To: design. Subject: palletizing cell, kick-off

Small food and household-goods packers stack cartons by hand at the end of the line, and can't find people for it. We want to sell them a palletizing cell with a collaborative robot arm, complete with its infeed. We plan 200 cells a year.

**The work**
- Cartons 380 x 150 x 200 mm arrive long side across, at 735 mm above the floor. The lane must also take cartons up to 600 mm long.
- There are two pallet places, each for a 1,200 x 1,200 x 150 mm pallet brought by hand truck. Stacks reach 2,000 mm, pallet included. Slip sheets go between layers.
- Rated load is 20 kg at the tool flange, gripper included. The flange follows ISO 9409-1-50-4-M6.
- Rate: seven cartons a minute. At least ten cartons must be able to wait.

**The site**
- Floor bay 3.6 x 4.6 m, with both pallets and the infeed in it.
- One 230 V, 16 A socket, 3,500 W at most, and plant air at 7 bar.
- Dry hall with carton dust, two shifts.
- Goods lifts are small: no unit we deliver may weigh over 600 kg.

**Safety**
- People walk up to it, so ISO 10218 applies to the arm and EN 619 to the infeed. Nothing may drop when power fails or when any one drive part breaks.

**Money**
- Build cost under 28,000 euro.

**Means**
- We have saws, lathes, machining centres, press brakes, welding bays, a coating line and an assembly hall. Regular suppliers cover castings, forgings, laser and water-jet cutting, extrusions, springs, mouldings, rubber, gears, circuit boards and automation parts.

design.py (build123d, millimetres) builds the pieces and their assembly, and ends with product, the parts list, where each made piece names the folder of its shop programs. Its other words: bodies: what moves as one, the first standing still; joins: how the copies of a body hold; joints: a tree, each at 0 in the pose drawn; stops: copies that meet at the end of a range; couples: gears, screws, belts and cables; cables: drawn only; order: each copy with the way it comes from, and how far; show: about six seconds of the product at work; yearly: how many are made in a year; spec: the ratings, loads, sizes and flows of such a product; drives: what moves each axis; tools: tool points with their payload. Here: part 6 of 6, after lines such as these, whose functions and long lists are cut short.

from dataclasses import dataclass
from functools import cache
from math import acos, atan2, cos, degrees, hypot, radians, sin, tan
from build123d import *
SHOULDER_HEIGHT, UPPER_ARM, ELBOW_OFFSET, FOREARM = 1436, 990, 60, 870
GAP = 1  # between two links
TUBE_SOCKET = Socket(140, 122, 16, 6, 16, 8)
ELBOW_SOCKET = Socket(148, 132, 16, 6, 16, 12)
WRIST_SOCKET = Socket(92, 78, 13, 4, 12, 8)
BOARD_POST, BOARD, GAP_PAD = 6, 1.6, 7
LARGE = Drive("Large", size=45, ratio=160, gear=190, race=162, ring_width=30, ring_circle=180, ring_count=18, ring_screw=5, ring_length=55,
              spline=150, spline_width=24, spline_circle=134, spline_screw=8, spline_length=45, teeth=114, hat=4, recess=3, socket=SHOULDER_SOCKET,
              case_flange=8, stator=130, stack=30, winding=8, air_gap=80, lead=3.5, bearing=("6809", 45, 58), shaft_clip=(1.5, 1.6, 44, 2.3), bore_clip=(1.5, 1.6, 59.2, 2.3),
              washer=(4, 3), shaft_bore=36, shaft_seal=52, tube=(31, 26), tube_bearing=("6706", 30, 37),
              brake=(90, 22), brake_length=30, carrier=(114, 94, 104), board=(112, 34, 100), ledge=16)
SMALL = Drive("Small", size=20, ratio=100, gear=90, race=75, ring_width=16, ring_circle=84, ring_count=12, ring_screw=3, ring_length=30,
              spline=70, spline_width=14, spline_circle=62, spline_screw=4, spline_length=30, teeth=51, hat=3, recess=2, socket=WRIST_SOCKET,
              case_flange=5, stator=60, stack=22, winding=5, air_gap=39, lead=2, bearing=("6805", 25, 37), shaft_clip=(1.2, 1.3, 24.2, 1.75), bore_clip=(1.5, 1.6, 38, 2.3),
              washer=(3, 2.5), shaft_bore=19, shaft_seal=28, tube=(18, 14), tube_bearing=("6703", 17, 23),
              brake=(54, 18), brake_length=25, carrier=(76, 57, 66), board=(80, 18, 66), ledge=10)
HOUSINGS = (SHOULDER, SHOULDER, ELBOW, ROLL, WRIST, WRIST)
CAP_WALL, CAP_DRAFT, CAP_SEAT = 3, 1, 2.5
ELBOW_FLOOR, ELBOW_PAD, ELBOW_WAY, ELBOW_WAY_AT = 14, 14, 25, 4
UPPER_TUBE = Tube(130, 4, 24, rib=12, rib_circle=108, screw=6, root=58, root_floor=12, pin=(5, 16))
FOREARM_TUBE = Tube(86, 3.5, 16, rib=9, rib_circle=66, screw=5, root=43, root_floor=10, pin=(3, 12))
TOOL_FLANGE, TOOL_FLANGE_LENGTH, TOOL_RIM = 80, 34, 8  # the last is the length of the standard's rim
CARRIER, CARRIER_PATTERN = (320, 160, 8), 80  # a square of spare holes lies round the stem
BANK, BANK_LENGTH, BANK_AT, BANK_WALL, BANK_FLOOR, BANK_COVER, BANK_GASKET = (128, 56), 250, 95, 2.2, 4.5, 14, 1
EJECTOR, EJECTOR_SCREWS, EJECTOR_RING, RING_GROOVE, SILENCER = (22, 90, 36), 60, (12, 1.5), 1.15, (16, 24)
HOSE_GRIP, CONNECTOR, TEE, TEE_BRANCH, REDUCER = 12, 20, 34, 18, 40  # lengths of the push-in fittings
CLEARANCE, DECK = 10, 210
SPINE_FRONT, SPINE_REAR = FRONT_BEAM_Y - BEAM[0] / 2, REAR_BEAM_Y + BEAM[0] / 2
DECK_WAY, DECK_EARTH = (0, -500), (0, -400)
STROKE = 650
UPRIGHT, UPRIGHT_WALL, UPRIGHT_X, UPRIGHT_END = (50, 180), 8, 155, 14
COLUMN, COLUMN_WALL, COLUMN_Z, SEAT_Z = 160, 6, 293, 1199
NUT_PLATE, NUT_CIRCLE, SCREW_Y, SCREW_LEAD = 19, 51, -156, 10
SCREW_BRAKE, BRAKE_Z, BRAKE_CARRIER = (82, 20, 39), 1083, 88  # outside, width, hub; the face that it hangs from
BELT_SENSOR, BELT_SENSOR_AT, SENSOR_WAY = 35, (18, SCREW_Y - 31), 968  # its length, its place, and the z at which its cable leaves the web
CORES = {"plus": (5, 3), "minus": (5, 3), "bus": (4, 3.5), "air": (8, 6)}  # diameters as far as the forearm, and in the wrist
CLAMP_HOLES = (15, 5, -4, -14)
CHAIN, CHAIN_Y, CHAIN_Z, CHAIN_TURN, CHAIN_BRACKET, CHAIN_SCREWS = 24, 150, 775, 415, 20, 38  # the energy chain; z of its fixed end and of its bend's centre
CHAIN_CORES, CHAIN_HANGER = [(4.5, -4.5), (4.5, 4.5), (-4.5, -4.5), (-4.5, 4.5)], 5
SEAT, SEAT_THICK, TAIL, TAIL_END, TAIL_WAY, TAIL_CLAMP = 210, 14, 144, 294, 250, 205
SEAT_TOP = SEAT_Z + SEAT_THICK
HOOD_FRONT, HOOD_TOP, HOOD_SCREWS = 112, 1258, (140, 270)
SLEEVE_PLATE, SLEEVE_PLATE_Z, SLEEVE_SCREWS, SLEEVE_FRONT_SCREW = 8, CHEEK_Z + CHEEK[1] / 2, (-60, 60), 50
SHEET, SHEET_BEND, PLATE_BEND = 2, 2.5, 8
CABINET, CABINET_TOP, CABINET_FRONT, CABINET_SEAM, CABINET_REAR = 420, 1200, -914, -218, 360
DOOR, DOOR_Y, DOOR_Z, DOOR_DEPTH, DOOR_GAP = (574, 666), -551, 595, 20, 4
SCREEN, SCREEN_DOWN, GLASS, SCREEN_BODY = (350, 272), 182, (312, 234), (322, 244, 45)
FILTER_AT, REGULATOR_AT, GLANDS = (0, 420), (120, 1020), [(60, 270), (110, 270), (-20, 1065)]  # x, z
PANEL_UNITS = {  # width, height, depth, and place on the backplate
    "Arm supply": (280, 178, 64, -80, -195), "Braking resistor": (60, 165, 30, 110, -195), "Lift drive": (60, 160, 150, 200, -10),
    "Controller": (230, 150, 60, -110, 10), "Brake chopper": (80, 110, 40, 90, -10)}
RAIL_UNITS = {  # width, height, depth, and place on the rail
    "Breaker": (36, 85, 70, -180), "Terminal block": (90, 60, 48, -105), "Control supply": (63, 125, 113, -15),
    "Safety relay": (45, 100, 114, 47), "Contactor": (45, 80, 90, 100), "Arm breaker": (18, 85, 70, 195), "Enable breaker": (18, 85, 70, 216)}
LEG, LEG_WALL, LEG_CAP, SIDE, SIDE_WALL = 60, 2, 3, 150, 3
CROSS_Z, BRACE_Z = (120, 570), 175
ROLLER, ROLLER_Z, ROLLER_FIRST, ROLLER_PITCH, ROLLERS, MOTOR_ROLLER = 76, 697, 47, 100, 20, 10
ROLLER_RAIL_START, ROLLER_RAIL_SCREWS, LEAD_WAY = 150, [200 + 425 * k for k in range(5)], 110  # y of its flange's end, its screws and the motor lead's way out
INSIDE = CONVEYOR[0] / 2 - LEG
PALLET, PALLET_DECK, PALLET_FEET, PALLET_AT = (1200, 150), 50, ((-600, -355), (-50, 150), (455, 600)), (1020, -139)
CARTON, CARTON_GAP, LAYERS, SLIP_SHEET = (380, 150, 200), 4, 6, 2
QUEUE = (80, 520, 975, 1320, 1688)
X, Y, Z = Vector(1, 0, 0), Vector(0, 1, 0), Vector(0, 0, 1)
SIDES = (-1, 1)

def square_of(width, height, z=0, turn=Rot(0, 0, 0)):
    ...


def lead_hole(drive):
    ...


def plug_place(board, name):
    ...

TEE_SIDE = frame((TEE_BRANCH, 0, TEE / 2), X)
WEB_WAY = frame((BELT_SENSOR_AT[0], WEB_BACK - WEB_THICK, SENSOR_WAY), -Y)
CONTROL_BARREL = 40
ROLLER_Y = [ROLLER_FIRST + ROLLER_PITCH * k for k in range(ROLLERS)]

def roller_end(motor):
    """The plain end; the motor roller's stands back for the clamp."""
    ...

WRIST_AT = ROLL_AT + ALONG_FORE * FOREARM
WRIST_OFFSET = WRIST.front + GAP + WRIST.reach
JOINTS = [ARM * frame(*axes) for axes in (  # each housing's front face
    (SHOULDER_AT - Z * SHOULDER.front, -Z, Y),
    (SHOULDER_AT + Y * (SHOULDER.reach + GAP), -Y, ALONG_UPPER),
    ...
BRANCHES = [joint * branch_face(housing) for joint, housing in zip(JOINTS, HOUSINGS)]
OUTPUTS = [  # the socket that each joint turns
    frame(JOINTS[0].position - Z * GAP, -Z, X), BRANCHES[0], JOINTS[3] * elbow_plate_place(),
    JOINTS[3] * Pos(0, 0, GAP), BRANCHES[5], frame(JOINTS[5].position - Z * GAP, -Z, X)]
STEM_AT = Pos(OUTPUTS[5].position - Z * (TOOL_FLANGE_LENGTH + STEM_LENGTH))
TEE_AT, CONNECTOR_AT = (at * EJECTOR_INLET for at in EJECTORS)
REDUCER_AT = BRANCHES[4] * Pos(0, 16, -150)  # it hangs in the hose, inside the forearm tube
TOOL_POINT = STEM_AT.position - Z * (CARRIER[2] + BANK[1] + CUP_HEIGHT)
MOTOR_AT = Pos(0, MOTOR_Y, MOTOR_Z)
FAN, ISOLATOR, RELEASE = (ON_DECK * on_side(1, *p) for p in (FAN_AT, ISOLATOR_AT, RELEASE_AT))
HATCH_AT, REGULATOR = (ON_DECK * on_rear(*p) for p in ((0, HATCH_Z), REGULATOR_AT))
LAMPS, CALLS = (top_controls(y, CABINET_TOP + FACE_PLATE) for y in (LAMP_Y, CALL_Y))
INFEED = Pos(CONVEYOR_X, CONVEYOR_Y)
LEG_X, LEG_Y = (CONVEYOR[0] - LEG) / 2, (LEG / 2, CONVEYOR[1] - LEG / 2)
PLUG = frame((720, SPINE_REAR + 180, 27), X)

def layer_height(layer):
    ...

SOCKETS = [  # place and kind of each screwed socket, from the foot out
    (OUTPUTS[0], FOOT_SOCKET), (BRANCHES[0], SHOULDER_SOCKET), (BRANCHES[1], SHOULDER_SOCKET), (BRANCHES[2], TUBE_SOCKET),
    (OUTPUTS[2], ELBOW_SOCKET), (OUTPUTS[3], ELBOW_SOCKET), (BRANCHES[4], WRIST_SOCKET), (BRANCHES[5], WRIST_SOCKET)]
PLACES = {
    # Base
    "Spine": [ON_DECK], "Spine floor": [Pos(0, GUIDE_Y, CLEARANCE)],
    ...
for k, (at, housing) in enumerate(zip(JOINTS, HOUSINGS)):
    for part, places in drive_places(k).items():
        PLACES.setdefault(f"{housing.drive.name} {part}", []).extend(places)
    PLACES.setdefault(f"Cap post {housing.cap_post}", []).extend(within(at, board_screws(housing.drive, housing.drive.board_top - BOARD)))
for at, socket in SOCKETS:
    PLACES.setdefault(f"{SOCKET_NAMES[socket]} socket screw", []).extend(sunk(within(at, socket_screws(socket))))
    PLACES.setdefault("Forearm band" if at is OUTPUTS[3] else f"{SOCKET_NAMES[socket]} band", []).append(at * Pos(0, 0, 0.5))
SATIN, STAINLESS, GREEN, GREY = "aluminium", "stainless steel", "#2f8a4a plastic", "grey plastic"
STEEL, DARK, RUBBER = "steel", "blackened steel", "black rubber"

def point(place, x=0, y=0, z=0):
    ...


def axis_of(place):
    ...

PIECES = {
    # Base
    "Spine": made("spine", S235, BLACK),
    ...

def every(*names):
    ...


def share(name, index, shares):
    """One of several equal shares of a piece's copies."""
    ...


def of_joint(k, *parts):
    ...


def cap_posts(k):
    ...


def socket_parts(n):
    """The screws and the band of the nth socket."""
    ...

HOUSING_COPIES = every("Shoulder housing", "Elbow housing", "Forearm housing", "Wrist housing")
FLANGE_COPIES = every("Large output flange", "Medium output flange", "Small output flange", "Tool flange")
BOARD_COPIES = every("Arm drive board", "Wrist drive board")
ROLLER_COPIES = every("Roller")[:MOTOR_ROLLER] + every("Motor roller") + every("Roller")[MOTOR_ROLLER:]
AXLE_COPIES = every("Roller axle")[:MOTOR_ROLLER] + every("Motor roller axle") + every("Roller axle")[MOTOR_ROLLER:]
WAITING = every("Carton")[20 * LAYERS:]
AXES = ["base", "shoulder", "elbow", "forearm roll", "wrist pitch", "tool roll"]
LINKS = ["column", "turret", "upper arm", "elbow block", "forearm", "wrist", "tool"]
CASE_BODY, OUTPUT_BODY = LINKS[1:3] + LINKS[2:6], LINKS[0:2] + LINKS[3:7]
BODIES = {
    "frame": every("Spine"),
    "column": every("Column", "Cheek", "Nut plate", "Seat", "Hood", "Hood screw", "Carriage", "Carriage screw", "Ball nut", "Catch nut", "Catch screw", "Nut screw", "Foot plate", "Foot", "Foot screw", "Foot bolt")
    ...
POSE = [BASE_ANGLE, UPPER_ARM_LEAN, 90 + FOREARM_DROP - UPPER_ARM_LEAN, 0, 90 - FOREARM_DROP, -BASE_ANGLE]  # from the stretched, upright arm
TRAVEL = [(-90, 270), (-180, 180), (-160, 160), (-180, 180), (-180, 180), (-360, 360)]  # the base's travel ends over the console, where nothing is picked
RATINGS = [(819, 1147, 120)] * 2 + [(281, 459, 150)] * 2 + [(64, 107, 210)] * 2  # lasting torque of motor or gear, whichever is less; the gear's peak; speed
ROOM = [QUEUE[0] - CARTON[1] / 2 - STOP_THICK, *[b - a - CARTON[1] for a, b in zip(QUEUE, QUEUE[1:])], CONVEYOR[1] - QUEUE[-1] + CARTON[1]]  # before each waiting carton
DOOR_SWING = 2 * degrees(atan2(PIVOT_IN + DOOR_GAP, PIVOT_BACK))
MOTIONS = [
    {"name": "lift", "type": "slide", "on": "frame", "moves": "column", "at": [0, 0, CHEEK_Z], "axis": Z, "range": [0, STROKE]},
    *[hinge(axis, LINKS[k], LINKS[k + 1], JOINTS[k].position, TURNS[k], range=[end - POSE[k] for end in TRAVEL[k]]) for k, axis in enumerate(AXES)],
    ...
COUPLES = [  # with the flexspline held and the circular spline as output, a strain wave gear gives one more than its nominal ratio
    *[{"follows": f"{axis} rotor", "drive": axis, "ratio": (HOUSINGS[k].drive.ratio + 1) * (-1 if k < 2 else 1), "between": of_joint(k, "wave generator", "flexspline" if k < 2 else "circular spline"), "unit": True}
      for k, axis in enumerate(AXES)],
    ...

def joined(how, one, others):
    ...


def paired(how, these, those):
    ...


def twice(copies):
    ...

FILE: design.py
def drive_joins(k):
    """The gear's still faces, to the motor case and to the output flange, are laid in flange sealant, which no join names"""
    (case, shaft, tube, carrier, cap), front = of_joint(k, "motor case", "rotor shaft", "cable tube", "board carrier", "cap"), of_joint(k, "bearing outer")[0]
    return (joined("glue", case, of_joint(k, "stator")) + joined("glue", shaft, of_joint(k, "rotor", "motor encoder ring")) + joined("glue", cap, of_joint(k, "cap gasket"))
            + joined("glue", tube, of_joint(k, "output encoder ring"))
            + joined("press", shaft, of_joint(k, "wave generator", "bearing inner")) + joined("press", FLANGE_COPIES[k], [tube] + of_joint(k, "shaft seal"))
            + joined("press", case, [front] + of_joint(k, "lead grommet")) + joined("press", HOUSING_COPIES[k], of_joint(k, "seal"))
            + joined("press", tube, of_joint(k, "tube bearing inner")) + joined("press", carrier, of_joint(k, "tube bearing outer")) + joined("glue", carrier, of_joint(k, "thermal pad"))
            + joined("snap", case, of_joint(k, "bore circlip")) + joined("snap", shaft, of_joint(k, "shaft circlip")))


def resting(copy, others):
    """It lies on those of the others that are under it."""
    def plan(name):
        length, width = CARTON[:2] if "Carton" in name else (PALLET[0], PALLET[0])
        a, b = (point(place_of(name), side * length / 2, side * width / 2) for side in SIDES)
        return sorted((a.X, b.X)), sorted((a.Y, b.Y))

    return [[copy, other, "rests"] for other in others if all(min(a[1], b[1]) - max(a[0], b[0]) > 10 for a, b in zip(plan(copy), plan(other)))]


def place_of(copy):
    name, _, number = copy.rpartition("-")
    return PLACES[name][int(number) - 1]


STACK = [every("Pallet")]
for layer in range(LAYERS):
    STACK += [[f"Slip sheet-{layer // 2}"]] * (layer in (2, 4)) + [every("Carton")[20 * layer:20 * layer + 20]]
BEAMS, LEGS, SIDE_MEMBERS = every("Front beam", "Rear beam"), every("Conveyor leg"), every("Left side member", "Right side member")
# The screws of arm, lift and gripper are of class 12.9 and set with thread locker, those of the caps have a nylon patch; no join names it
JOINS = [  # frames are MAG welded; the cabinet's seams are TIG welded and ground flush
    *joined("weld", "Spine-1", BEAMS + every("Bulkhead", "Spine floor", "Spine end", "Column pad")), *paired("weld", every("Beam cap"), twice(BEAMS)),
    *paired("weld", every("Foot block"), twice(BEAMS)), *joined("weld", BEAMS[0], every("Angle pad")), *paired("weld", every("Guide shoe"), BEAMS * 2),
    *paired("weld", every("Upright foot", "Upright head"), every("Upright") * 2), *joined("weld", "Column-1", every("Cheek", "Nut plate", "Seat")),
    *joined("weld", "Sleeve plate-1", every("Cheek")), ["Brake shelf-1", "Lift web-1", "weld"], ["Web grommet-1", "Lift web-1", "press"], *joined("snap", BEAMS[0], every("Beam plug")),
    ["Support bearing inner-1", "Ball screw-1", "press"], ["Support circlip-1", "Ball screw-1", "snap"], *joined("weld", "Cover rear-1", every("Hatch boss")),
    *paired("weld", every("Guide boss"), twice(every("Pallet guide"))), *paired("weld", every("Earth boss"), ["Cover left-1", "Console left-1", "Door-1"]),
    *paired("weld", every("Member boss"), twice(twice(SIDE_MEMBERS))), *joined("weld", "Stop tube-1", every("Stop boss")),
    *joined("weld", "Cover rear-1", every("Cover left", "Cover right", "Cover top")), *joined("weld", "Cover top-1", every("Cover left", "Cover right")),
    *joined("weld", "Cover left-1", share("Seam boss", 0, 2)), *joined("weld", "Cover right-1", share("Seam boss", 1, 2)),
    *joined("weld", "Console front-1", every("Console left", "Console right")), *joined("weld", "Console top-1", every("Console left", "Console right", "Console front")),
    *joined("weld", "Console left-1", every("Door lug", "Door keeper")), *joined("weld", "Console right-1", every("Backplate post")),
    *paired("press", every("Door pin"), every("Door lug")), ["Screen glass-1", "Touch screen-1", "glue"],
    *joined("clamp", "DIN rail-1", every(*RAIL_UNITS)),  # by each unit's own spring clip, which isn't drawn
    *[join for k in range(6) for join in drive_joins(k)], ["Tool pin-1", "Stem-1", "press"], *joined("press", "Elbow plate-1", every("Elbow pin")),
    *joined("press", "Foot-1", every("Foot pin")), *joined("press", "Upper arm tube-1", every("Upper arm pin")), *joined("press", "Forearm tube-1", every("Forearm pin")),
    *joined("press", "Carrier plate-1", every("Stem pin")), *joined("weld", "Stop tube-1", every("Lane comb")), *joined("weld", "Cross tube-3", every("Lane comb")),
    *paired("weld", LEGS, twice(SIDE_MEMBERS)), *paired("weld", LEGS, twice(every("Long brace"))), *paired("press", every("Leg cap"), LEGS),
    *paired("weld", twice(every("Cross tube", "Stop tube")), LEGS[0::2] + LEGS[1::2] * 2 + LEGS[0::2]), ["Roller strip-1", SIDE_MEMBERS[0], "weld"],

    *joined("weld", SIDE_MEMBERS[1], every("Roller rail boss")), *joined("press", SIDE_MEMBERS[1], every("Member grommet")),
    ["Axle saddle-1", "Roller rail-1", "weld"], ["Sensor lug-1", "Stop plate-1", "weld"], *paired("weld", every("Guide bar"), twice(every("Guide rail"))),
    *[[axle, seat, "rests"] for axle in every("Roller axle") for seat in every("Roller strip", "Roller rail")],
    *[join for below, layer in zip(STACK, STACK[1:]) for copy in layer for join in resting(copy, below)],
]

# ---------------------------------------------------------------- Order of assembly


def put(copies, way=None, travel=300):
    return [{"put": copies, **({"from": way, "travel": travel} if way else {})}]


def fit(copies, travel=60, side=1):
    """Each copy goes in along its own axis; those that are parallel go in one step."""
    ways = {}
    for copy in copies:
        ways.setdefault(tuple(round(side * v, 6) + 0 for v in axis_of(place_of(copy))), []).append(copy)
    return [step for way, group in ways.items() for step in put(group, way, travel)]


def round_corner(copies, *moves):
    """The moves lead from their place outward."""
    return [{"put": copies, "path": moves}]


def group(name, *steps):
    return [{"group": name, "steps": [step for some in steps for step in some]}]


def slipped(copies):
    """Bands and belts are stretched or laid over their seats; "threaded" stands for that"""
    return [{"put": copies, "in_place": "threaded"}]


def joint_steps(k):
    front, name = axis_of(JOINTS[k]), AXES[k]
    ahead, behind = lambda *parts: put(of_joint(k, *parts), front, 230), lambda *parts: put(of_joint(k, *parts), -front, 230)
    bearings = list(zip(of_joint(k, "bearing inner"), of_joint(k, "bearing outer")))
    return [
        *group(f"{name} rotor", put(of_joint(k, "rotor shaft")), behind("rotor"), put(bearings[1], -front, 100)),
        *group(f"{name} motor", put(of_joint(k, "motor case")), put(bearings[0], front, 100), ahead("bore circlip"), behind("stator"), fit(of_joint(k, "lead grommet"), 20),
               put([f"@{name} rotor"], -front, 200), ahead("shaft circlip"), behind("wave spring"), behind("end plate"), fit(share("End plate screw", k, 6))),
        *group(f"{name} output", put([FLANGE_COPIES[k]]), behind("shaft seal"), behind("cable tube")),
        *group(f"{name} carrier", put(of_joint(k, "board carrier")), ahead("tube bearing inner", "tube bearing outer"), ahead("encoder head"), fit(share("Head screw", k, 6))),
        *group(f"{name} joint", put([HOUSING_COPIES[k]]), put([f"@{name} motor"], front, 200),
               ahead("outer ring", "inner ring", "circular spline", "flexspline", "wave generator"), fit(of_joint(k, "ring screw"), 90), ahead("seal"),
               put([f"@{name} output"], front, 200), fit(of_joint(k, "spline screw"), 80), behind("brake", "brake disc"), fit(of_joint(k, "brake screw"), 120),
               behind("motor encoder ring"), behind("output encoder ring"), put([f"@{name} carrier"], -front, 150),
               fit(share("Board carrier screw", k, 6), 120), fit(share("Board post", k, 6), 120), behind("thermal pad"), put([BOARD_COPIES[k]], -front, 150), fit(cap_posts(k), 100))]


def cap_steps(k):
    back = -axis_of(JOINTS[k])
    return (group(f"{AXES[k]} cap", put(of_joint(k, "cap")), put(of_joint(k, "cap gasket"), -back, 150)) + put([f"@{AXES[k]} cap"], back, 150) + fit(share("Cap screw", k, 6)))


def socket_steps(n, what, side=-1):
    """What goes on at the nth socket, and its screws; the band is then pushed over them. The cables, drawn through first, have no step"""
    *screws, band = socket_parts(n)
    return put([what], axis_of(SOCKETS[n][0]) * side, 60) + fit(screws, 25) + slipped([band])


def link_steps(link, root_side):
    return group(link.lower(), put(every(f"{link} tube")), fit(every(f"{link} pin"), 30), fit(every(f"{link} root"), 60, root_side), fit(every(f"{link} plug")), fit(every(f"{link} screw"), 90))


def one_by_one(copies, way, travel):
    return [step for copy in copies for step in put([copy], way, travel)]


def bank_steps(k):
    ends = lambda name: share(name, k, 2)
    return group(f"bank {k + 1}", put(ends("Bank")), fit(ends("Bank gasket")), fit(ends("Bank cover")), fit(ends("Cover screw")), fit(ends("Suction cup"), 60, -1),
                 fit(ends("Ejector ring")), fit(ends("Ejector")), fit(ends("Ejector screw") + every("Air tee", "Air connector")[k:k + 1]))


CONTROLS = every("Emergency stop button", "Start button", "Reset button", "Halt button", "Station lamp", "Station button", "Release button")
DOOR_OPEN = {copy: [-DOOR[0], DOOR[0], 0] for copy in BODIES["door"] + BODIES["latch"]}
ORDER = [
    *[step for k, beam in enumerate(BEAMS) for step in group(
        f"beam {k + 1}", put([beam]), *[put([copy], X * side, 90) for copy, side in zip(share("Foot block", k, 2), SIDES)], fit(share("Beam cap", k, 2)))],
    *[step for k in range(2) for step in group(f"pallet guide {k + 1}", put(share("Pallet guide", k, 2)), fit(share("Guide boss", k, 2)))],
    *group("base", put(every("Spine")), put(["@beam 1"], -Z, 120), put(["@beam 2"], -Z, 120), put(every("Bulkhead"), -Z), put(every("Column pad"), Z),
           put(every("Spine floor"), -Z), put(every("Spine end"), Z), fit(every("Angle pad")), put(every("Guide shoe"), Z), put(["@pallet guide 1"], -Z), put(["@pallet guide 2"], -Z),
           fit(every("Shoe screw")), put(every("Levelling foot"), -Z), fit(every("Beam plug"), 20), put(every("Angle foot"), -Y), fit(every("Angle screw")), fit(every("Pallet sensor"), 80),
           fit(every("Sensor nut")[:2], 70), fit(every("Deck earth washer")), fit(["Gland-4", "Deck earth screw-1"]), fit(["Gland nut-4"], 30)),
    *put(["@base"]),
    *[step for k in range(2) for step in group(
        f"upright {k + 1}", put(share("Upright", k, 2)), put(share("Upright foot", k, 2), -Z), put(share("Upright head", k, 2), Z), fit(share("Rail", k, 2)),
        fit(share("Rail screw", k, 2))) + put([f"@upright {k + 1}"], Z)],
    *fit(every("Upright bolt")), *put(every("Lower buffer"), Z), *put(every("Support bearing"), Z), *fit(every("Support screw")),
    *group("ball screw", put(every("Ball screw", "Ball nut", "Catch nut")), fit(every("Catch screw"), 30), put(every("Support bearing inner", "Support bearing outer"), -Z, 30), put(every("Support circlip"), -Z, 15)),
    *group("column", put(every("Column")), fit(every("Cheek")), put(every("Sleeve plate"), Z, 800), put(every("Nut plate"), -Z), put(every("Seat"), Z),
           fit(every("Carriage"), 60, -1), fit(every("Carriage screw")), put(["Chain bracket-2"], -Z, 60), fit(share("Chain screw", 1, 2), 30),
           *[put([half], X * side, 150) for half, side in zip(every("Sleeve half"), SIDES)], fit(every("Sleeve screw"), 30),
           put(["@ball screw"], -Z, 1000), fit(every("Nut screw"))),
    *put(["@column"], Z, 1000),
    *group("web", put(every("Lift web")), put(every("Brake shelf"), Z), fit(every("Upper buffer"), 30), fit(every("Limit switch", "Belt sensor"), 80, -1),
           fit(every("Sensor nut")[2:5] + every("Web grommet"))),
    *put(["@web"], -Y), *fit(every("Web screw")), *fit(["Pulley key-2"], 20), *put(every("Pulse wheel"), Z), *put(every("Screw pulley"), Z), *fit(["Pulley set screw-2"], 30),
    *fit(every("Brake key"), 20), *put(every("Screw brake hub"), Z),
    *group("screw brake", put(every("Brake carrier")), put(every("Screw brake", "Screw brake disc"), -Z, 60), fit(every("Screw brake screw")),
           put(every("Thrust bearing", "Thrust bearing inner"), Z, 100)),
    *put(["@screw brake"], Z, 120), *fit(every("Lock nut"), 20),
    *put(every("Top frame"), -Y, 500), *fit(every("Frame screw")),
    *group("lift motor", put(every("Lift motor", "Lift motor shaft")), fit(["Pulley key-1"], 20), put(every("Motor pulley"), Z), fit(["Pulley set screw-1"], 30), put(every("Motor hanger"), Z),
           fit(every("Motor screw"), 30)),
    *put(["@lift motor"], -Z, 200), *slipped(every("Lift belt")), *[step for k, side in enumerate(SIDES) for step in put(share("Thrust spacer", k, 2), X * side, 40)],
    *fit(every("Thrust screw"), 80), *fit(every("Hanger screw"), 30), *fit(every("Insert post")), *put(every("Collar"), Z),
    *group("chain hanger", put(every("Chain hanger")), put(["Chain bracket-1"], -Z, 60), fit(share("Chain screw", 0, 2), 30)),
    *put(["@chain hanger"], Y), *fit(every("Chain hanger screw", "Cable clamp")), *fit(every("Clamp screw")),
    *[step for k, wall in enumerate(every("Cover left", "Cover right")) for step in group(f"cover side {k + 1}", put([wall]), fit(share("Seam boss", k, 2)))],
    *group("cover", put(every("Cover rear")), fit(every("Hatch boss")), one_by_one(["@cover side 1", "@cover side 2"], -Y, 300), put(every("Cover top"), Z), fit(["Earth boss-1"]),
           fit(every("Air regulator") + every("Gland")[:3]), fit(every("Wall screw")[4:6] + every("Gland nut")[:3]), fit(["Boss washer-1"]), fit(["Boss screw-1"])),
    *put(["@cover"], Z, 1100), *fit(every("Cabinet screw")[:4], 30),
    *group("hatch", put(every("Hatch")), put(every("Inlet filter"), -Y), fit(every("Wall screw")[:4])), *put(["@hatch"], Y), *fit(every("Hatch screw")),
    *group("backplate", put(every("Backplate")), fit(every("DIN rail", "Earth washer", *PANEL_UNITS)), fit(every("Unit screw", "Earth screw")), one_by_one(every(*RAIL_UNITS), -Y, 500)),
    *group("door", put(every("Door")), fit(["Earth boss-3"]), fit(["Boss washer-3"]), fit(["Boss screw-3"]), fit(every("Latch case", "Latch handle")), fit(every("Latch screw"))),
    *group("console", put(every("Console right")), put(every("Backplate post"), -X), put(every("Console front"), -Y), put(every("Console left"), -X),
           put(every("Door lug", "Door keeper"), X, 60), put(every("Console top"), Z), fit(["Earth boss-2"]), fit(["Boss washer-2"]), fit(["Boss screw-2"]),
           fit(every("Touch screen", "Screen glass"), 80), fit(every("Screen screw")),
           fit(every("Button strip", "Lamp plate")), fit(every("Stop collar")), fit(CONTROLS, 80), fit(every("Button nut"), 50), put(every("Fan", "Isolator", "Isolator spindle"), -X, 80),
           fit(every("Wall screw")[6:]), fit(every("Isolator knob")), fit(every("Knob screw")), put(["@backplate"], -X, 450), fit(every("Backplate screw")),
           put(["@door"], -X), put(every("Door washer"), X, 40), *[round_corner([pin], Z * -25 * side, X * 100, Y * 150) for pin, side in zip(every("Door pin"), SIDES)],
           fit(every("Latch cam"), 30, -1), fit(every("Cam screw"), 30)),
    *put(["@console"], -Y, 400), *[{**step, "aside": DOOR_OPEN} for step in one_by_one(every("Seam screw"), -Y, 20) + one_by_one(every("Cabinet screw")[4:], Z, 30)],
    *put(every("Mains plug"), Y), *put(every("Top insert"), Z), *fit(every("Insert screw")),
    *group("foot", put(every("Foot")), fit(every("Foot pin")), put(every("Foot plate"), -Z), fit(every("Foot screw"))), *put(["@foot"], Z), *fit(every("Foot bolt")),
    *[step for k in range(6) for step in joint_steps(k)], *link_steps("Upper arm", 1), *link_steps("Forearm", -1),
    *group("elbow plate", put(every("Elbow plate")), fit(every("Elbow pin"), 30)),
    *group("elbow block", put(["@forearm roll joint"]), put(["@elbow plate"], -axis_of(OUTPUTS[2]), 60), fit(every("Elbow plate screw"))),
    *socket_steps(0, "@base joint"), *socket_steps(1, "@shoulder joint"), *socket_steps(2, "@upper arm"), *socket_steps(3, "@elbow joint", 1),
    *socket_steps(4, "@elbow block", 1), *socket_steps(5, "@forearm", 1), *fit(every("Hose reducer"), 200),
    *socket_steps(6, "@wrist pitch joint", 1), *socket_steps(7, "@tool roll joint", 1),
    *[step for k in range(6) for step in cap_steps(k)],
    *put(every("Hood"), Y, 250), *fit(every("Hood screw"), 30),
    *bank_steps(0), *bank_steps(1), *group("gripper", put(every("Carrier plate")), fit(every("Stem pin"), 30), put(["@bank 1"], -Z), put(["@bank 2"], -Z), fit(every("Bank screw"))),
    *group("stem", put(every("Stem")), fit(every("Tool pin"), 20, -1)), *put(["@stem"], -Z, 60), *fit(every("Stem screw"), 30), *put(["@gripper"], -Z, 60), *one_by_one(every("Carrier screw"), Z, 30),
    *[step for k, side in enumerate(SIDES) for step in group(
        f"conveyor side {k + 1}", put([SIDE_MEMBERS[k]]), fit(share("Member boss", k, 2)), *[put([leg], Y * end) for leg, end in zip(share("Conveyor leg", k, 2), SIDES)],
        put(share("Long brace", k, 2), X * -side), fit(every("Roller rail boss")) if side > 0 else put(every("Roller strip"), X))
      + group(f"guide {k + 1}", put(share("Guide rail", k, 2)), put(share("Guide bar", k, 2), X * side))],
    *group("stop", put(every("Stop plate")), fit(every("Sensor lug")), put(every("Arrival sensor"), X, 30), fit(every("Sensor nut")[6:], 70)),
    *group("roller rail", put(every("Roller rail")), put(every("Axle saddle"), -X)),
    *group("conveyor", put(["@conveyor side 1"]), put(every("Cross tube", "Stop tube"), X), put(["@conveyor side 2"], X), fit(every("Stop boss")), put(every("Lane comb"), Z),
           put(every("Leg cap"), Z), put(["@stop"], -Y), fit(every("Stop screw", "Carton sensor"), 80), fit(every("Sensor nut")[5:6], 40),
           fit(every("Member grommet"), 20), put(["@roller rail"], -X, 100), fit(every("Roller rail screw")),
           put(["Belt guard-2"], X, 100), fit(share("Guard screw", 1, 2), 30), round_corner(["Roller-1", "Roller axle-1"], Z * 40, Y * 40 + Z * 80),
           *[put(pair, Z, 100) for pair in zip(ROLLER_COPIES[1:], AXLE_COPIES[1:])], slipped(every("Roller belt")),
           fit(every("Axle cap")), fit(every("Axle cap screw")), put(["Belt guard-1"], Z, 100), fit(share("Guard screw", 0, 2), 30),
           put(every("Bar bracket"), Z), fit(every("Bracket screw")), put(["@guide 1"], Z), put(["@guide 2"], Z), fit(every("Bar screw"))),
    *put(["@conveyor"], Y), *[step for layer in STACK for step in put(layer, X, 1300)], *put(WAITING, Z), *put(["Slip sheet-3"], -Z, 60),
]

# ---------------------------------------------------------------- Cables and hoses
#
# 230 V, 15 A: mains plug > main switch > breaker > terminals > arm supply, control supply and lift drive. Backplate, base, cover, console and door each have an earth wire.
# 48 V, 62 A: arm supply > 63 A breaker > two contactors in series > brake chopper with its 1 ohm resistor (3 kW at 55 V) > two 10 mm2 ETFE cores from drive board to drive board.
#   They feed the bridges alone, and end in ring lugs that lie flat on the arm boards' screw terminals.
#   Past the forearm roll's board they are 2.5 mm2, behind that board's 20 A fuse. A joint draws its torque times its speed, not its phase current: a full cycle takes 43 A at most
#   and about 10 A in the mean, and the controller slows any move that would take over 60 A.
# 48 V, 3 A: arm supply > enable breaker > a contact of the safety relay for each of the bus cable's two safe cores. SAFE1 (0.4 A) is the only supply of the boards' gate drivers
#   and logic, and SAFE2 (1.8 A) the only supply of the brakes' coils. Neither is joined to the bridges' bus, so an arm that sinks and regenerates can't keep them alive.
# 24 V, 10 A: control supply > controller, safety relay, touch screen and fan; and through the second poles of both contactors > motor roller.
# 12 V 1 A, 5 V and 3.3 V: made on each drive board from SAFE1.
# Joint motors (large 43 A, 60 A peak; medium 21 A, 36 A peak; small 8 A, 13 A peak): the bridge on the joint's drive board, by three ETFE phase wires (6, 4 and 1.5 mm2).
# Joint brakes (24 V, 0.6 A): SAFE2 and the board's brake switch, pulsed at half duty. Encoders (5 V): the board's SPI plug; they keep count of whole turns without power.
# Bus: CAN FD, 24 V for the gripper and both safe cores, from the terminals through every board; the last board's plug feeds both ejectors, whose valves and vacuum
#   switches are nodes on it and end it.
# Release button: while it is held, it feeds both safe cores past the safety relay, and its NC contact in the feedback loop keeps the contactors open. The joint that is chosen
#   on the screen can then be pushed by hand, damped by its shorted windings (ISO 10218-1, 5.13).
# Lift motor (5 A, 15 A peak) with its brake and encoder: lift drive, by a power cable with earth and brake cores, and an encoder cable. Screw brake (24 V, 0.6 A): the drive's
#   second brake output.
# Belt sensor: it counts the teeth of the pulse wheel on the ball screw, one to 1.25 mm of lift, and the controller compares them with the motor's encoder. If they differ by two
#   teeth (a belt that is lost or jumps, or a dead sensor), it opens the safety relay, and the screw brake stops the column within about 40 mm.
# Safety relay: two channels, each through the emergency stop and a safe output of the controller. It drops both contactors, both safe cores and the lift drive's torque enable:
#   no bridge can switch and every brake closes, whatever a processor does. It reports to the controller, and closes again only on the reset button, with both contactors'
#   mirror contacts shut.
# The other buttons, the lamps, limit switches and sensors, and the motor roller's run and speed inputs: controller I/O, a cable each. The carton sensor slows the rollers to
#   0.1 m/s. The arrival sensor looks along the stop plate, 6 mm off its face; 50 mm after it the carton is square on the plate.
#   The rollers run on to close up the queue, and stop for each pick.
# Air: regulator at 6.7 bar > an 8 x 5.7 hose as far as the forearm > a 6 x 4 hose through the wrist > tee > both ejectors side by side, which get 6 bar at 200 l/min together.
#   A cup that the carton doesn't cover shuts its own valve, so the ejectors rest once their switches see the vacuum.
#   Their valves need current to rest, and open without it.

RED, EARTH, AIR, SIGNAL, ORANGE = "#c0281e plastic", "#8fb81e plastic", "#3a9ae8 plastic", GREY, "#e8781e plastic"
LUGGED, LUG_LEVEL = ("plus", "minus"), 12  # the cores with ring lugs, and how high they lie over an arm board
LANES = (dict(plus=(-40, 8), minus=(30, 14), air=(120, 0), bus=(235, -7)),  # each core's angle in the cable tube, and how far aside it passes the motor
         dict(plus=(-35, 21), minus=(40, 5), air=(145, 0), bus=(250, -7)))  # in the wrist


def cable(d, finish, *runs):
    """Each run is a body and its corners; the corners are rounded to four diameters, or to what fits."""
    corners = [(body, Vector(p)) for body, *points in runs for p in points]
    corners = [c for k, c in enumerate(corners) if k == 0 or (c[1] - corners[k - 1][1]).length > 0.5]
    legs = [b - a for (_, a), (_, b) in zip(corners, corners[1:])]
    wish = [0, *[4 * d * tan(radians(u.get_angle(v)) / 2) for u, v in zip(legs, legs[1:])], 0]
    fits = [min(1, (leg.length - 0.6) / max(a + b, 0.1)) for leg, a, b in zip(legs, wish, wish[1:])]
    through = [[*corners[0], legs[0].normalized()]]
    for k, (body, at) in enumerate(corners[1:-1], 1):
        back, u, v = wish[k] * min(fits[k - 1:k + 1]), legs[k - 1].normalized(), legs[k].normalized()
        through += [[body, at - u * back, u], [body, at + v * back, v]] if back > 0.5 else [[body, at, u]]
    return {"d": d, "finish": finish, "through": through + [[*corners[-1], legs[-1].normalized()]]}


def wire_size(drive, core):
    return CORES[core][drive is SMALL]


def outer_lane(k):
    """The radius at which cables run between motor and housing."""
    housing = HOUSINGS[k]
    return (housing.barrel / 2 - housing.wall + max(housing.drive.case, housing.drive.board[0]) / 2) / 2


def lane(k, core):
    """Where a core runs: x and y in the cable tube, and x and y between motor and housing."""
    drive = HOUSINGS[k].drive
    inner, (turn, aside) = drive.tube[1] / 4, LANES[drive is SMALL][core]
    return (inner * cos(radians(turn)), inner * sin(radians(turn))), ((outer_lane(k) ** 2 - aside ** 2) ** 0.5, aside)


def plug(k, name, aside=0):
    x, y = plug_place(HOUSINGS[k].drive.board, name)
    return x, -y - aside


def on_joint(k, xy, z):
    return point(JOINTS[k], *xy, z)


def overhead(k):
    """The level at which cables cross over the board."""
    return max(HOUSINGS[k].drive.board_top - 34, CAP_WALL + 6 - HOUSINGS[k].front - HOUSINGS[k].rear)


def terminal(k, core, by_shaft):
    """Where a core ends on the board of joint k. The heavy cores of both ways share a screw terminal; the others have a plug each."""
    if core not in LUGGED or HOUSINGS[k].drive is SMALL:
        return f"{'power' if core in LUGGED else core} {'centre' if by_shaft else 'edge'}"
    return "wrist" if by_shaft and HOUSINGS[k + 1].drive is SMALL else core


def level_of(k, name):
    return HOUSINGS[k].drive.board_top - BOARD - LUG_LEVEL if name in LUGGED else overhead(k)


def on_board(k, name, aside=0):
    """A cable rises from a plug, and lies flat in a lug."""
    if name in LUGGED:
        return [on_joint(k, plug(k, name), level_of(k, name))]
    return [on_joint(k, plug(k, name, aside), z) for z in (HOUSINGS[k].drive.board_top - BOARD, overhead(k))]


def ways_out(k, core):
    """From over the board: through the hollow shaft, and past the motor into the branch."""
    housing, (inner, outer) = HOUSINGS[k], lane(k, core)
    mouth, turning = GAP + housing.drive.socket.depth, housing.drive.ledge_top - housing.drive.ledge - 8
    over_shaft, over_edge = (level_of(k, terminal(k, core, by_shaft)) for by_shaft in (True, False))
    shaft = [(CASE_BODY[k], on_joint(k, inner, over_shaft), on_joint(k, inner, housing.drive.board_top + 15)), (OUTPUT_BODY[k], on_joint(k, inner, mouth - 7))]
    return shaft, [(CASE_BODY[k], on_joint(k, outer, over_edge), on_joint(k, outer, min(turning, -housing.front)))]


def backward(runs):
    return [(body, *points[::-1]) for body, *points in runs[::-1]]


def between(k, core):
    """From over the board of joint k to over the board of the next."""
    leave, enter = ways_out(k, core)[k < 2], ways_out(k + 1, core)[k + 1 >= 2]
    (x, y), body = lane(k, core)[0], LINKS[k + 1]
    if k in (0, 4):  # two joints close together: one bend, in line with the shaft
        mouth, side = (enter[-1], leave) if k == 0 else (leave[-1], enter)
        way = axis_of(JOINTS[k + 1 if k == 0 else k])
        side[-1] = (body, side[-1][1], mouth[1] + way * (side[-1][2] - mouth[1]).dot(way))
        return leave + backward(enter)
    if k == 1:
        middle = [point(BRANCHES[1], x, y, -UPPER_TUBE.root), point(BRANCHES[2], -x, y, TUBE_SOCKET.depth)]
    elif k == 2:  # through the elbow plate
        middle = [on_joint(k, (x, y), GAP + ELBOW_SOCKET.depth + ELBOW_FLOOR + ELBOW_PAD + 14)]
    else:
        middle = [on_joint(k, (x, y), GAP + FOREARM_TUBE.root), point(BRANCHES[4], -x, y, -WRIST_SOCKET.depth)]
    return leave + [(body, *middle)] + backward(enter)


def on_unit(name, along=0, copy=0):
    """A terminal of a unit on the backplate."""
    if name in PANEL_UNITS:
        return PLACES[name][0] * Pos(along, PANEL_UNITS[name][1] / 2 - 13, PANEL_UNITS[name][2])
    return PLACES[name][copy] * Pos(along, 3 * RAIL_UNITS[name][1] / 8, 0.7 * RAIL_UNITS[name][2])


def lead(place, level):
    """From a terminal out to the wiring plane, where x is level."""
    return [place.position, Vector(level, place.position.Y, place.position.Z)]


WIRING, SEAM_LANE, SIDE_LANE, CROSSING = -10, 160, 194, -258


def side_lane(z, level, y):
    """From the wiring plane, inside the seam's return, along the right wall and past the upright."""
    return [(level, CROSSING, z), (SEAM_LANE, CROSSING, z), (SEAM_LANE, CABINET_SEAM + 25, z), (SIDE_LANE, CABINET_SEAM + 85, z), (SIDE_LANE, y, z)]


def chain_run(dx=0, dy=0):
    """Down the energy chain from its fixed bracket, round its bend, and up to the moving one; dx is toward the outside of the bend."""
    middle, radius, y = UPRIGHT_X / 2, UPRIGHT_X / 2 + dx, CHAIN_Y + dy
    bend = [(middle + radius * cos(radians(a)) / cos(radians(15)), y, CHAIN_TURN - radius * sin(radians(a)) / cos(radians(15))) for a in range(15, 180, 30)]
    return [("frame", (middle + radius, y, CHAIN_Z - CHAIN_BRACKET), *bend[:3]), ("column", *bend[3:], (middle - radius, y, SLEEVE_PLATE_Z - CHAIN_BRACKET))]


def up_the_lift(core):
    """Through the energy chain, up inside the sleeve, through the clamp under the hood, and into the foot."""
    n = list(CORES).index(core)
    x, (dx, dy), (across, height) = CLAMP_HOLES[n], CHAIN_CORES[n], ((5, 5.5), (5, 14.5), (-5, 5.5), (-5, 14.5))[n]
    top, mouth = CHAIN_Z + 70 + 12 * n, on_joint(0, lane(0, core)[0], 0)
    (_, *down), (_, *up) = chain_run(dx, dy)
    return [("frame", (SIDE_LANE, CHAIN_Y + 30 + 8 * n, top), (UPRIGHT_X + dx, CHAIN_Y + dy, top), *down),
            ("column", *up, (-dx, CHAIN_Y + dy, SLEEVE_PLATE_Z + 60), (x, TAIL_WAY, SEAT_Z - 100), (x, TAIL_WAY, SEAT_TOP + 12), (x, TAIL_CLAMP - 25, SEAT_TOP + 12),
             (across, HOOD_FRONT + 10, SEAT_TOP + height), (across, 40, SEAT_TOP + height), (mouth.X, mouth.Y, SEAT_TOP + height)), *backward(ways_out(0, core)[0])]


def arm_cables():
    cables, finishes = [], dict(plus=RED, minus=RUBBER, bus=SIGNAL)
    for n, (core, source) in enumerate((("plus", on_unit("Brake chopper", 20)), ("minus", on_unit("Brake chopper", 10)), ("bus", on_unit("Terminal block", -42)))):
        aside, level = dict(plus=3, minus=-3, bus=0)[core], WIRING - 8 * n
        entry, way_on = lambda k: terminal(k, core, k < 2), lambda k: terminal(k, core, k >= 2)
        cables.append(cable(wire_size(LARGE, core), finishes[core], ("frame", *lead(source, level), *side_lane(760 + 10 * n, level, CHAIN_Y + 30 + 8 * n)), *up_the_lift(core),
                            (CASE_BODY[0], *on_board(0, entry(0), aside)[::-1])))
        cables += [cable(wire_size(HOUSINGS[k + 1].drive, core), finishes[core], (CASE_BODY[k], *on_board(k, way_on(k), aside)), *between(k, core),
                         (CASE_BODY[k + 1], *on_board(k + 1, entry(k + 1), aside)[::-1])) for k in range(5)]
    for k, housing in enumerate(HOUSINGS):
        drive, out, body = housing.drive, outer_lane(k), CASE_BODY[k]
        for n, name in enumerate(("U", "V", "W")):
            y, z, spread = 0.55 * drive.lead * (1 - n), lead_hole(drive).position.Z + drive.lead * (0.6 if n == 1 else -0.3), 4 * (1 - n)
            cables.append(cable(drive.lead, ORANGE, (body, on_joint(k, (6 - drive.stator / 2, y), z), on_joint(k, (-out, y), z),
                                                                    on_joint(k, (-out, spread), overhead(k)), *on_board(k, name)[::-1])))
        for name, d, finish, start, z, side in (("brake", 2, RUBBER, drive.brake[0] / 2, drive.plate_end - 5.5, -1), ("encoder", 2.2, SIGNAL, drive.encoder / 2 + 8.5, drive.shaft_end, 1)):
            cables.append(cable(d, finish, (body, on_joint(k, (0, side * start), z), on_joint(k, (0, side * out), z), on_joint(k, (0, side * out), overhead(k)),
                                            *on_board(k, name)[::-1])))
    return cables


def gripper_cables():
    top, middle, (wide, narrow) = -CARRIER[2] - (BANK[1] - EJECTOR[2]) / 2, -CARRIER[2] - BANK[1] / 2, CORES["air"]
    x, at = BANK_AT - (BANK[0] + EJECTOR[0]) / 2, lambda *points: [point(STEM_AT, *p) for p in points]
    shaft, below = ways_out(5, "bus")[0], lambda core: on_joint(5, lane(5, core)[0], TOOL_FLANGE_LENGTH + 20)
    along = lambda place, *levels: [point(place, z=z) for z in levels]
    inlet, (gx, gz), under = point(REGULATOR, 30, 45, 28), GLANDS[2], 26
    supply = ("frame", inlet, inlet - X * 40, (inlet.X - 40, CABINET_REAR + 115, gz), (gx, CABINET_REAR + 115, gz), (gx, CABINET_REAR - 50, gz), (SIDE_LANE, CABINET_REAR - 50, gz - 65))
    *arm, (forearm, root, end), wrist = [run for k in range(4) for run in between(k, "air")]
    return [cable(wide, AIR, supply, *up_the_lift("air"), *arm, (forearm, root, *along(REDUCER_AT, -60, HOSE_GRIP))),
            cable(narrow, AIR, (forearm, *along(REDUCER_AT, REDUCER - HOSE_GRIP, REDUCER + 20), end), wrist, *between(4, "air"), *ways_out(5, "air")[0],
                  ("tool", below("air"), *at((0, 0, 0), (0, 0, middle - TEE_BRANCH - under)), *along(TEE_AT * TEE_SIDE, under, -HOSE_GRIP))),
            cable(narrow, AIR, ("tool", *along(TEE_AT, TEE - HOSE_GRIP, TEE + 25), *along(CONNECTOR_AT, TEE + 25, CONNECTOR - HOSE_GRIP))),
            cable(wire_size(SMALL, "bus"), SIGNAL, (CASE_BODY[5], *on_board(5, "bus centre")), *shaft, ("tool", below("bus"), *at((7, 3, 20), (11.5, 3, top)))),
            cable(2.5, SIGNAL, ("tool", *at((x - 4, 40, middle - EJECTOR[2] / 2), (x - 4, 40, middle - 31), (4 - x, 40, middle - 31), (4 - x, 40, middle - EJECTOR[2] / 2))))]

def cabinet_cables():
    cables = []

    def wire(d, finish, start, *way):
        """From a terminal on the backplate to another one, or along a way; each wire takes one of fourteen planes."""
        level = WIRING - 30 - 6 * (len(cables) % 14)
        way = lead(way[0], level)[::-1] if isinstance(way[0], Location) else [[level if v is None else v for v in p] for p in way]
        cables.append(cable(d, finish, ("frame", *lead(start, level), *way)))

    def to_back(place, depth, clear=30):
        end, out = point(place, z=-depth), point(place, z=-depth - clear)
        return (None, out.Y, min(out.Z, CABINET_TOP - 160) - 60), tuple(out), tuple(end)

    def beside_lift(end, x, z):
        return (None, CROSSING, z), (x, CROSSING, z), (x, end.Y, z), (x, end.Y, end.Z), tuple(end)

    mains, (mx, mz), (cx, cz) = point(ISOLATOR, 12, 0, -SHEET - 60), GLANDS[0], GLANDS[1]
    cables.append(cable(9, RUBBER, ("frame", point(PLUG, z=0), point(PLUG, z=-80), (330, SPINE_REAR + 60, mz), (mx, CABINET_REAR + 130, mz), (mx, 240, mz),
                                    *side_lane(mz + 40, 90, 240)[::-1], (90, CROSSING, 960), (90, mains.Y, 960), (90, mains.Y, mains.Z), mains)))
    switched = point(ISOLATOR, -12, 0, -SHEET - 60)
    wire(7, RUBBER, on_unit("Breaker", -8), (None, switched.Y, switched.Z), tuple(switched))
    wire(7, RUBBER, on_unit("Breaker", 8), on_unit("Terminal block", 10))
    wire(3, EARTH, on_unit("Terminal block", 42), PLACES["Earth screw"][0] * Pos(0, 0, 2.2))
    stud = point(PLACES["Deck earth screw"][0], z=2.7)
    wire(3, EARTH, on_unit("Terminal block", 36), (None, stud.Y, DECK + 90), (stud.X, stud.Y, DECK + 50), tuple(stud))
    for n, (body, screw) in enumerate(zip(("frame", "frame", "door"), PLACES["Boss screw"])):
        start, end = on_unit("Terminal block", 30 - 6 * n), point(screw, z=3.3)
        slack = [(-150, end.Y + 20, end.Z - 90)] * (body == "door")
        cables.append(cable(3, EARTH, ("frame", *lead(start, -150), *slack), (body, (-150, end.Y, end.Z), end)))
    for d, finish, start, end in (
            (7, RUBBER, on_unit("Terminal block", -35), on_unit("Arm supply", -110)), (5, RUBBER, on_unit("Terminal block", -20), on_unit("Control supply", -15)),
            (7, RUBBER, on_unit("Terminal block", -5), on_unit("Lift drive", -15)),
            (5, RED, on_unit("Arm supply", 110), on_unit("Arm breaker", 4)), (5, RED, on_unit("Arm breaker", -4), on_unit("Contactor", -12)),
            (5, RED, on_unit("Contactor", 12), on_unit("Contactor", -12, 1)), (5, RED, on_unit("Contactor", 12, 1), on_unit("Brake chopper", -10)),
            (5, RUBBER, on_unit("Arm supply", 95), on_unit("Brake chopper", -20)), (8, RUBBER, on_unit("Brake chopper"), on_unit("Braking resistor")),
            (4, SIGNAL, on_unit("Control supply", 15), on_unit("Controller", 100)), (4, SIGNAL, on_unit("Control supply", 5), on_unit("Safety relay", -6)),
            (4, SIGNAL, on_unit("Safety relay", 6), on_unit("Contactor")), (4, SIGNAL, on_unit("Safety relay", 2), on_unit("Contactor", 0, 1)),
            (5, SIGNAL, on_unit("Safety relay", -9), on_unit("Controller", 110)), (4, SIGNAL, on_unit("Controller", -90), on_unit("Terminal block", -12)),
            (3, RED, on_unit("Arm supply", 122), on_unit("Enable breaker", 4)), (3, RED, on_unit("Enable breaker", -4), on_unit("Safety relay", 19)),
            (4, RED, on_unit("Safety relay", -19), on_unit("Terminal block", -28)),
            (3.5, RUBBER, on_unit("Control supply", -5), on_unit("Contactor", -19)), (3.5, RUBBER, on_unit("Contactor", 16), on_unit("Contactor", -17, 1)),
            (4, SIGNAL, on_unit("Safety relay", -2), on_unit("Lift drive", -5)), (4, SIGNAL, on_unit("Controller", 90), on_unit("Lift drive", 5))):
        wire(d, finish, start, end)
    for d, finish, along, z in ((8, ORANGE, 18, -125), (5, SIGNAL, 11, -155)):
        socket = point(MOTOR_AT, 0, -56, z)
        wire(d, finish, on_unit("Lift drive", along), (None, socket.Y - 120, socket.Z), (0, socket.Y - 50, socket.Z), tuple(socket))
    wire(4, SIGNAL, on_unit("Safety relay", 9), *to_back(PLACES["Emergency stop button"][0], CONTROL_BARREL))
    wire(4, SIGNAL, on_unit("Safety relay", 4), *to_back(PLACES["Reset button"][0], CONTROL_BARREL))
    wire(5, SIGNAL, on_unit("Safety relay", 14), *to_back(RELEASE, CONTROL_BARREL))
    for n, place in enumerate(PLACES["Start button"] + PLACES["Halt button"] + LAMPS + CALLS):
        wire(4, SIGNAL, on_unit("Controller", 80 - 10 * n), *to_back(place, CONTROL_BARREL))
    wire(6, SIGNAL, on_unit("Controller", 5), *to_back(PLACES["Touch screen"][0], SCREEN_BODY[2], 40))
    for side, finish in zip(SIDES, (RUBBER, RED)):
        hub = point(FAN, 3 * side, 0, -SHEET - 25)
        wire(1.6, finish, on_unit("Control supply", 25 + 3 * side), (None, hub.Y, hub.Z), tuple(hub))
    for n, place in enumerate(PLACES["Limit switch"]):
        wire(4, SIGNAL, on_unit("Controller", -10 - 10 * n), *beside_lift(point(place, z=-60), 170, 720 + 10 * n))
    back, out = point(PLACES["Belt sensor"][0], z=-BELT_SENSOR), point(WEB_WAY, z=30)
    wire(4, SIGNAL, on_unit("Controller", -70), (None, CROSSING, 700), (out.X, out.Y, 700), tuple(out), (back.X, back.Y, out.Z), tuple(back))
    wire(4, RUBBER, on_unit("Lift drive", -21), *beside_lift(Vector(SCREW_BRAKE[0] / 2, SCREW_Y, BRAKE_Z - 14), SEAM_LANE, 740))
    for n, (side, place) in enumerate(zip(SIDES, PLACES["Pallet sensor"])):
        back = point(place, z=-60)
        wire(4, SIGNAL, on_unit("Controller", -30 - 10 * n), (None, DECK_WAY[1], DECK + 100), (2.5 * side, DECK_WAY[1], DECK + 60), (2.5 * side, DECK_WAY[1], back.Z), tuple(back))
    down, member, front, under = (INSIDE - 12, LEG + 12), INSIDE + LEG / 2, (LEG_X, -16), CROSS_Z[1] - 45

    def to_motor(aside):
        """Up behind the leg, along the inside of the side member, and into the axle's bore."""
        way = [(down[0], down[1] + 2 * aside, 0), (down[0], down[1] + 2 * aside, under), (member + aside, LEAD_WAY, under), (member + aside, LEAD_WAY, ROLLER_Z),
               (member + aside, ROLLER_Y[MOTOR_ROLLER] + aside, ROLLER_Z), (-roller_end(True), ROLLER_Y[MOTOR_ROLLER] + aside, ROLLER_Z)]
        return [point(INFEED, *p) for p in way]

    def to_sensor(name, foot, z=None):
        foot, back = point(INFEED, *foot), point(PLACES[name][0], z=-60)
        return [foot, Vector(foot.X, foot.Y, z or back.Z), Vector(back.X, back.Y, z) if z else Vector(foot.X, back.Y, back.Z), back]

    infeed = ((3.5, RUBBER, on_unit("Contactor", 19, 1), to_motor(2)), (3, SIGNAL, on_unit("Controller", -50), to_motor(-2)),
              (4, SIGNAL, on_unit("Controller", -60), to_sensor("Carton sensor", (down[0], down[1] + 12), under)), (4, SIGNAL, on_unit("Controller", -80), to_sensor("Arrival sensor", front)))
    for n, ((d, finish, start, (foot, *way)), place) in enumerate(zip(infeed, square_of(4.8, 4.8))):
        x, z = cx + place.position.X, cz + place.position.Y
        wire(d, finish, start, *side_lane(400 + 10 * n, None, 290), (x, 290, z), (x, CABINET_REAR + 90, z), (foot.X - 6 * n, SPINE_REAR + 60, cz - 40),
             (foot.X - 6 * n, SPINE_REAR + 100, d), (foot.X, foot.Y, d), *map(tuple, way))
    return cables


# A cable is one line with all its cores; the plugs on the boards' sockets, the ring lugs with their terminal screws, and the ties aren't drawn
CABLES = arm_cables() + gripper_cables() + cabinet_cables()
CABLES.append(cable(CHAIN, "black plastic", *chain_run()))

# ---------------------------------------------------------------- The show


def move_to(x, y, z, lift, seconds, peel=0):
    """Joint values that bring the cups over x, y at height z, level and square to the pallet."""
    out = (x * x + y * y - WRIST_OFFSET ** 2) ** 0.5
    turn, up = (degrees(atan2(y, x) - atan2(WRIST_OFFSET, out)) - TRAVEL[0][0]) % 360 + TRAVEL[0][0], z - lift + WRIST_AT.Z - TOOL_POINT.Z - SHOULDER_HEIGHT
    span, fore = hypot(out, up), hypot(FOREARM, ELBOW_OFFSET)
    lean = degrees(atan2(out, up) - acos((UPPER_ARM ** 2 + span ** 2 - fore ** 2) / (2 * UPPER_ARM * span)))
    bend = 180 - degrees(acos((UPPER_ARM ** 2 + fore ** 2 - span ** 2) / (2 * UPPER_ARM * fore)) + atan2(ELBOW_OFFSET, FOREARM))
    angles = [turn, lean, bend, peel, 180 - lean - bend, -turn]
    return {"move": {"lift": lift, **{axis: round(a - pose, 1) + 0 for axis, a, pose in zip(AXES, angles, POSE)}}, "seconds": seconds}


STACK_TOP = layer_height(LAYERS)
SHOW = [
    move_to(*PALLET_AT, 2050, 450, 1.2, peel=12), move_to(300, 1300, 1800, 450, 1.2), move_to(-PALLET_AT[0], PALLET_AT[1], 1500, 100, 1.8),
    move_to(300, 1300, 1800, 350, 1.7), move_to(*PALLET_AT, 1650, 100, 1.2), move_to(*PALLET_AT, STACK_TOP + 5, 0, 0.8), move_to(*TOOL_POINT, 0, 0.8)]
FEED = min(ROOM[1:]) - 5
SHOW[1]["move"].update({f"roller {MOTOR_ROLLER + 1}": round(degrees(FEED / (ROLLER / 2))), **{f"carton {k + 1}": -FEED for k in range(1, len(QUEUE))}})

product = {
    "name": "Cobot palletizing cell", "yearly": 200, "pieces": PIECES, "bodies": BODIES, "joins": JOINS, "joints": MOTIONS, "couples": COUPLES,
    "stops": [{"joint": "lift", "at": 0, "between": ["Nut plate-1", "Lower buffer-1"]}, {"joint": "lift", "at": STROKE, "between": ["Nut plate-1", "Upper buffer-1"]},
              {"joint": "door", "at": 0, "between": ["Door-1", "Door keeper-1"]}, {"joint": "door", "at": round(DOOR_SWING, 1), "between": ["Door-1", "Console left-1"]}],
    "drives": [{"joint": "lift", "by": ["Lift motor-1", "Lift motor shaft-1"], "rated": 3600, "peak": 9000, "speed": 150, "brake": True},
               *[{"joint": axis, "by": of_joint(k, "stator", "rotor"), "rated": rated, "peak": peak, "speed": speed, "brake": True}
                 for k, (axis, (rated, peak, speed)) in enumerate(zip(AXES, RATINGS))],
               {"joint": f"roller {MOTOR_ROLLER + 1}", "by": ["Motor roller axle-1", "Motor roller-1"], "rated": 5, "peak": 12, "speed": 600}],
    "tools": [{"on": "Tool flange-1", "at": point(OUTPUTS[5], z=TOOL_FLANGE_LENGTH), "payload_kg": 20}],  # the rated load includes the gripper
    "cables": CABLES, "order": ORDER, "show": SHOW,
    "spec": {"grams": 630000, "volts": 230, "watts": 3500},
}
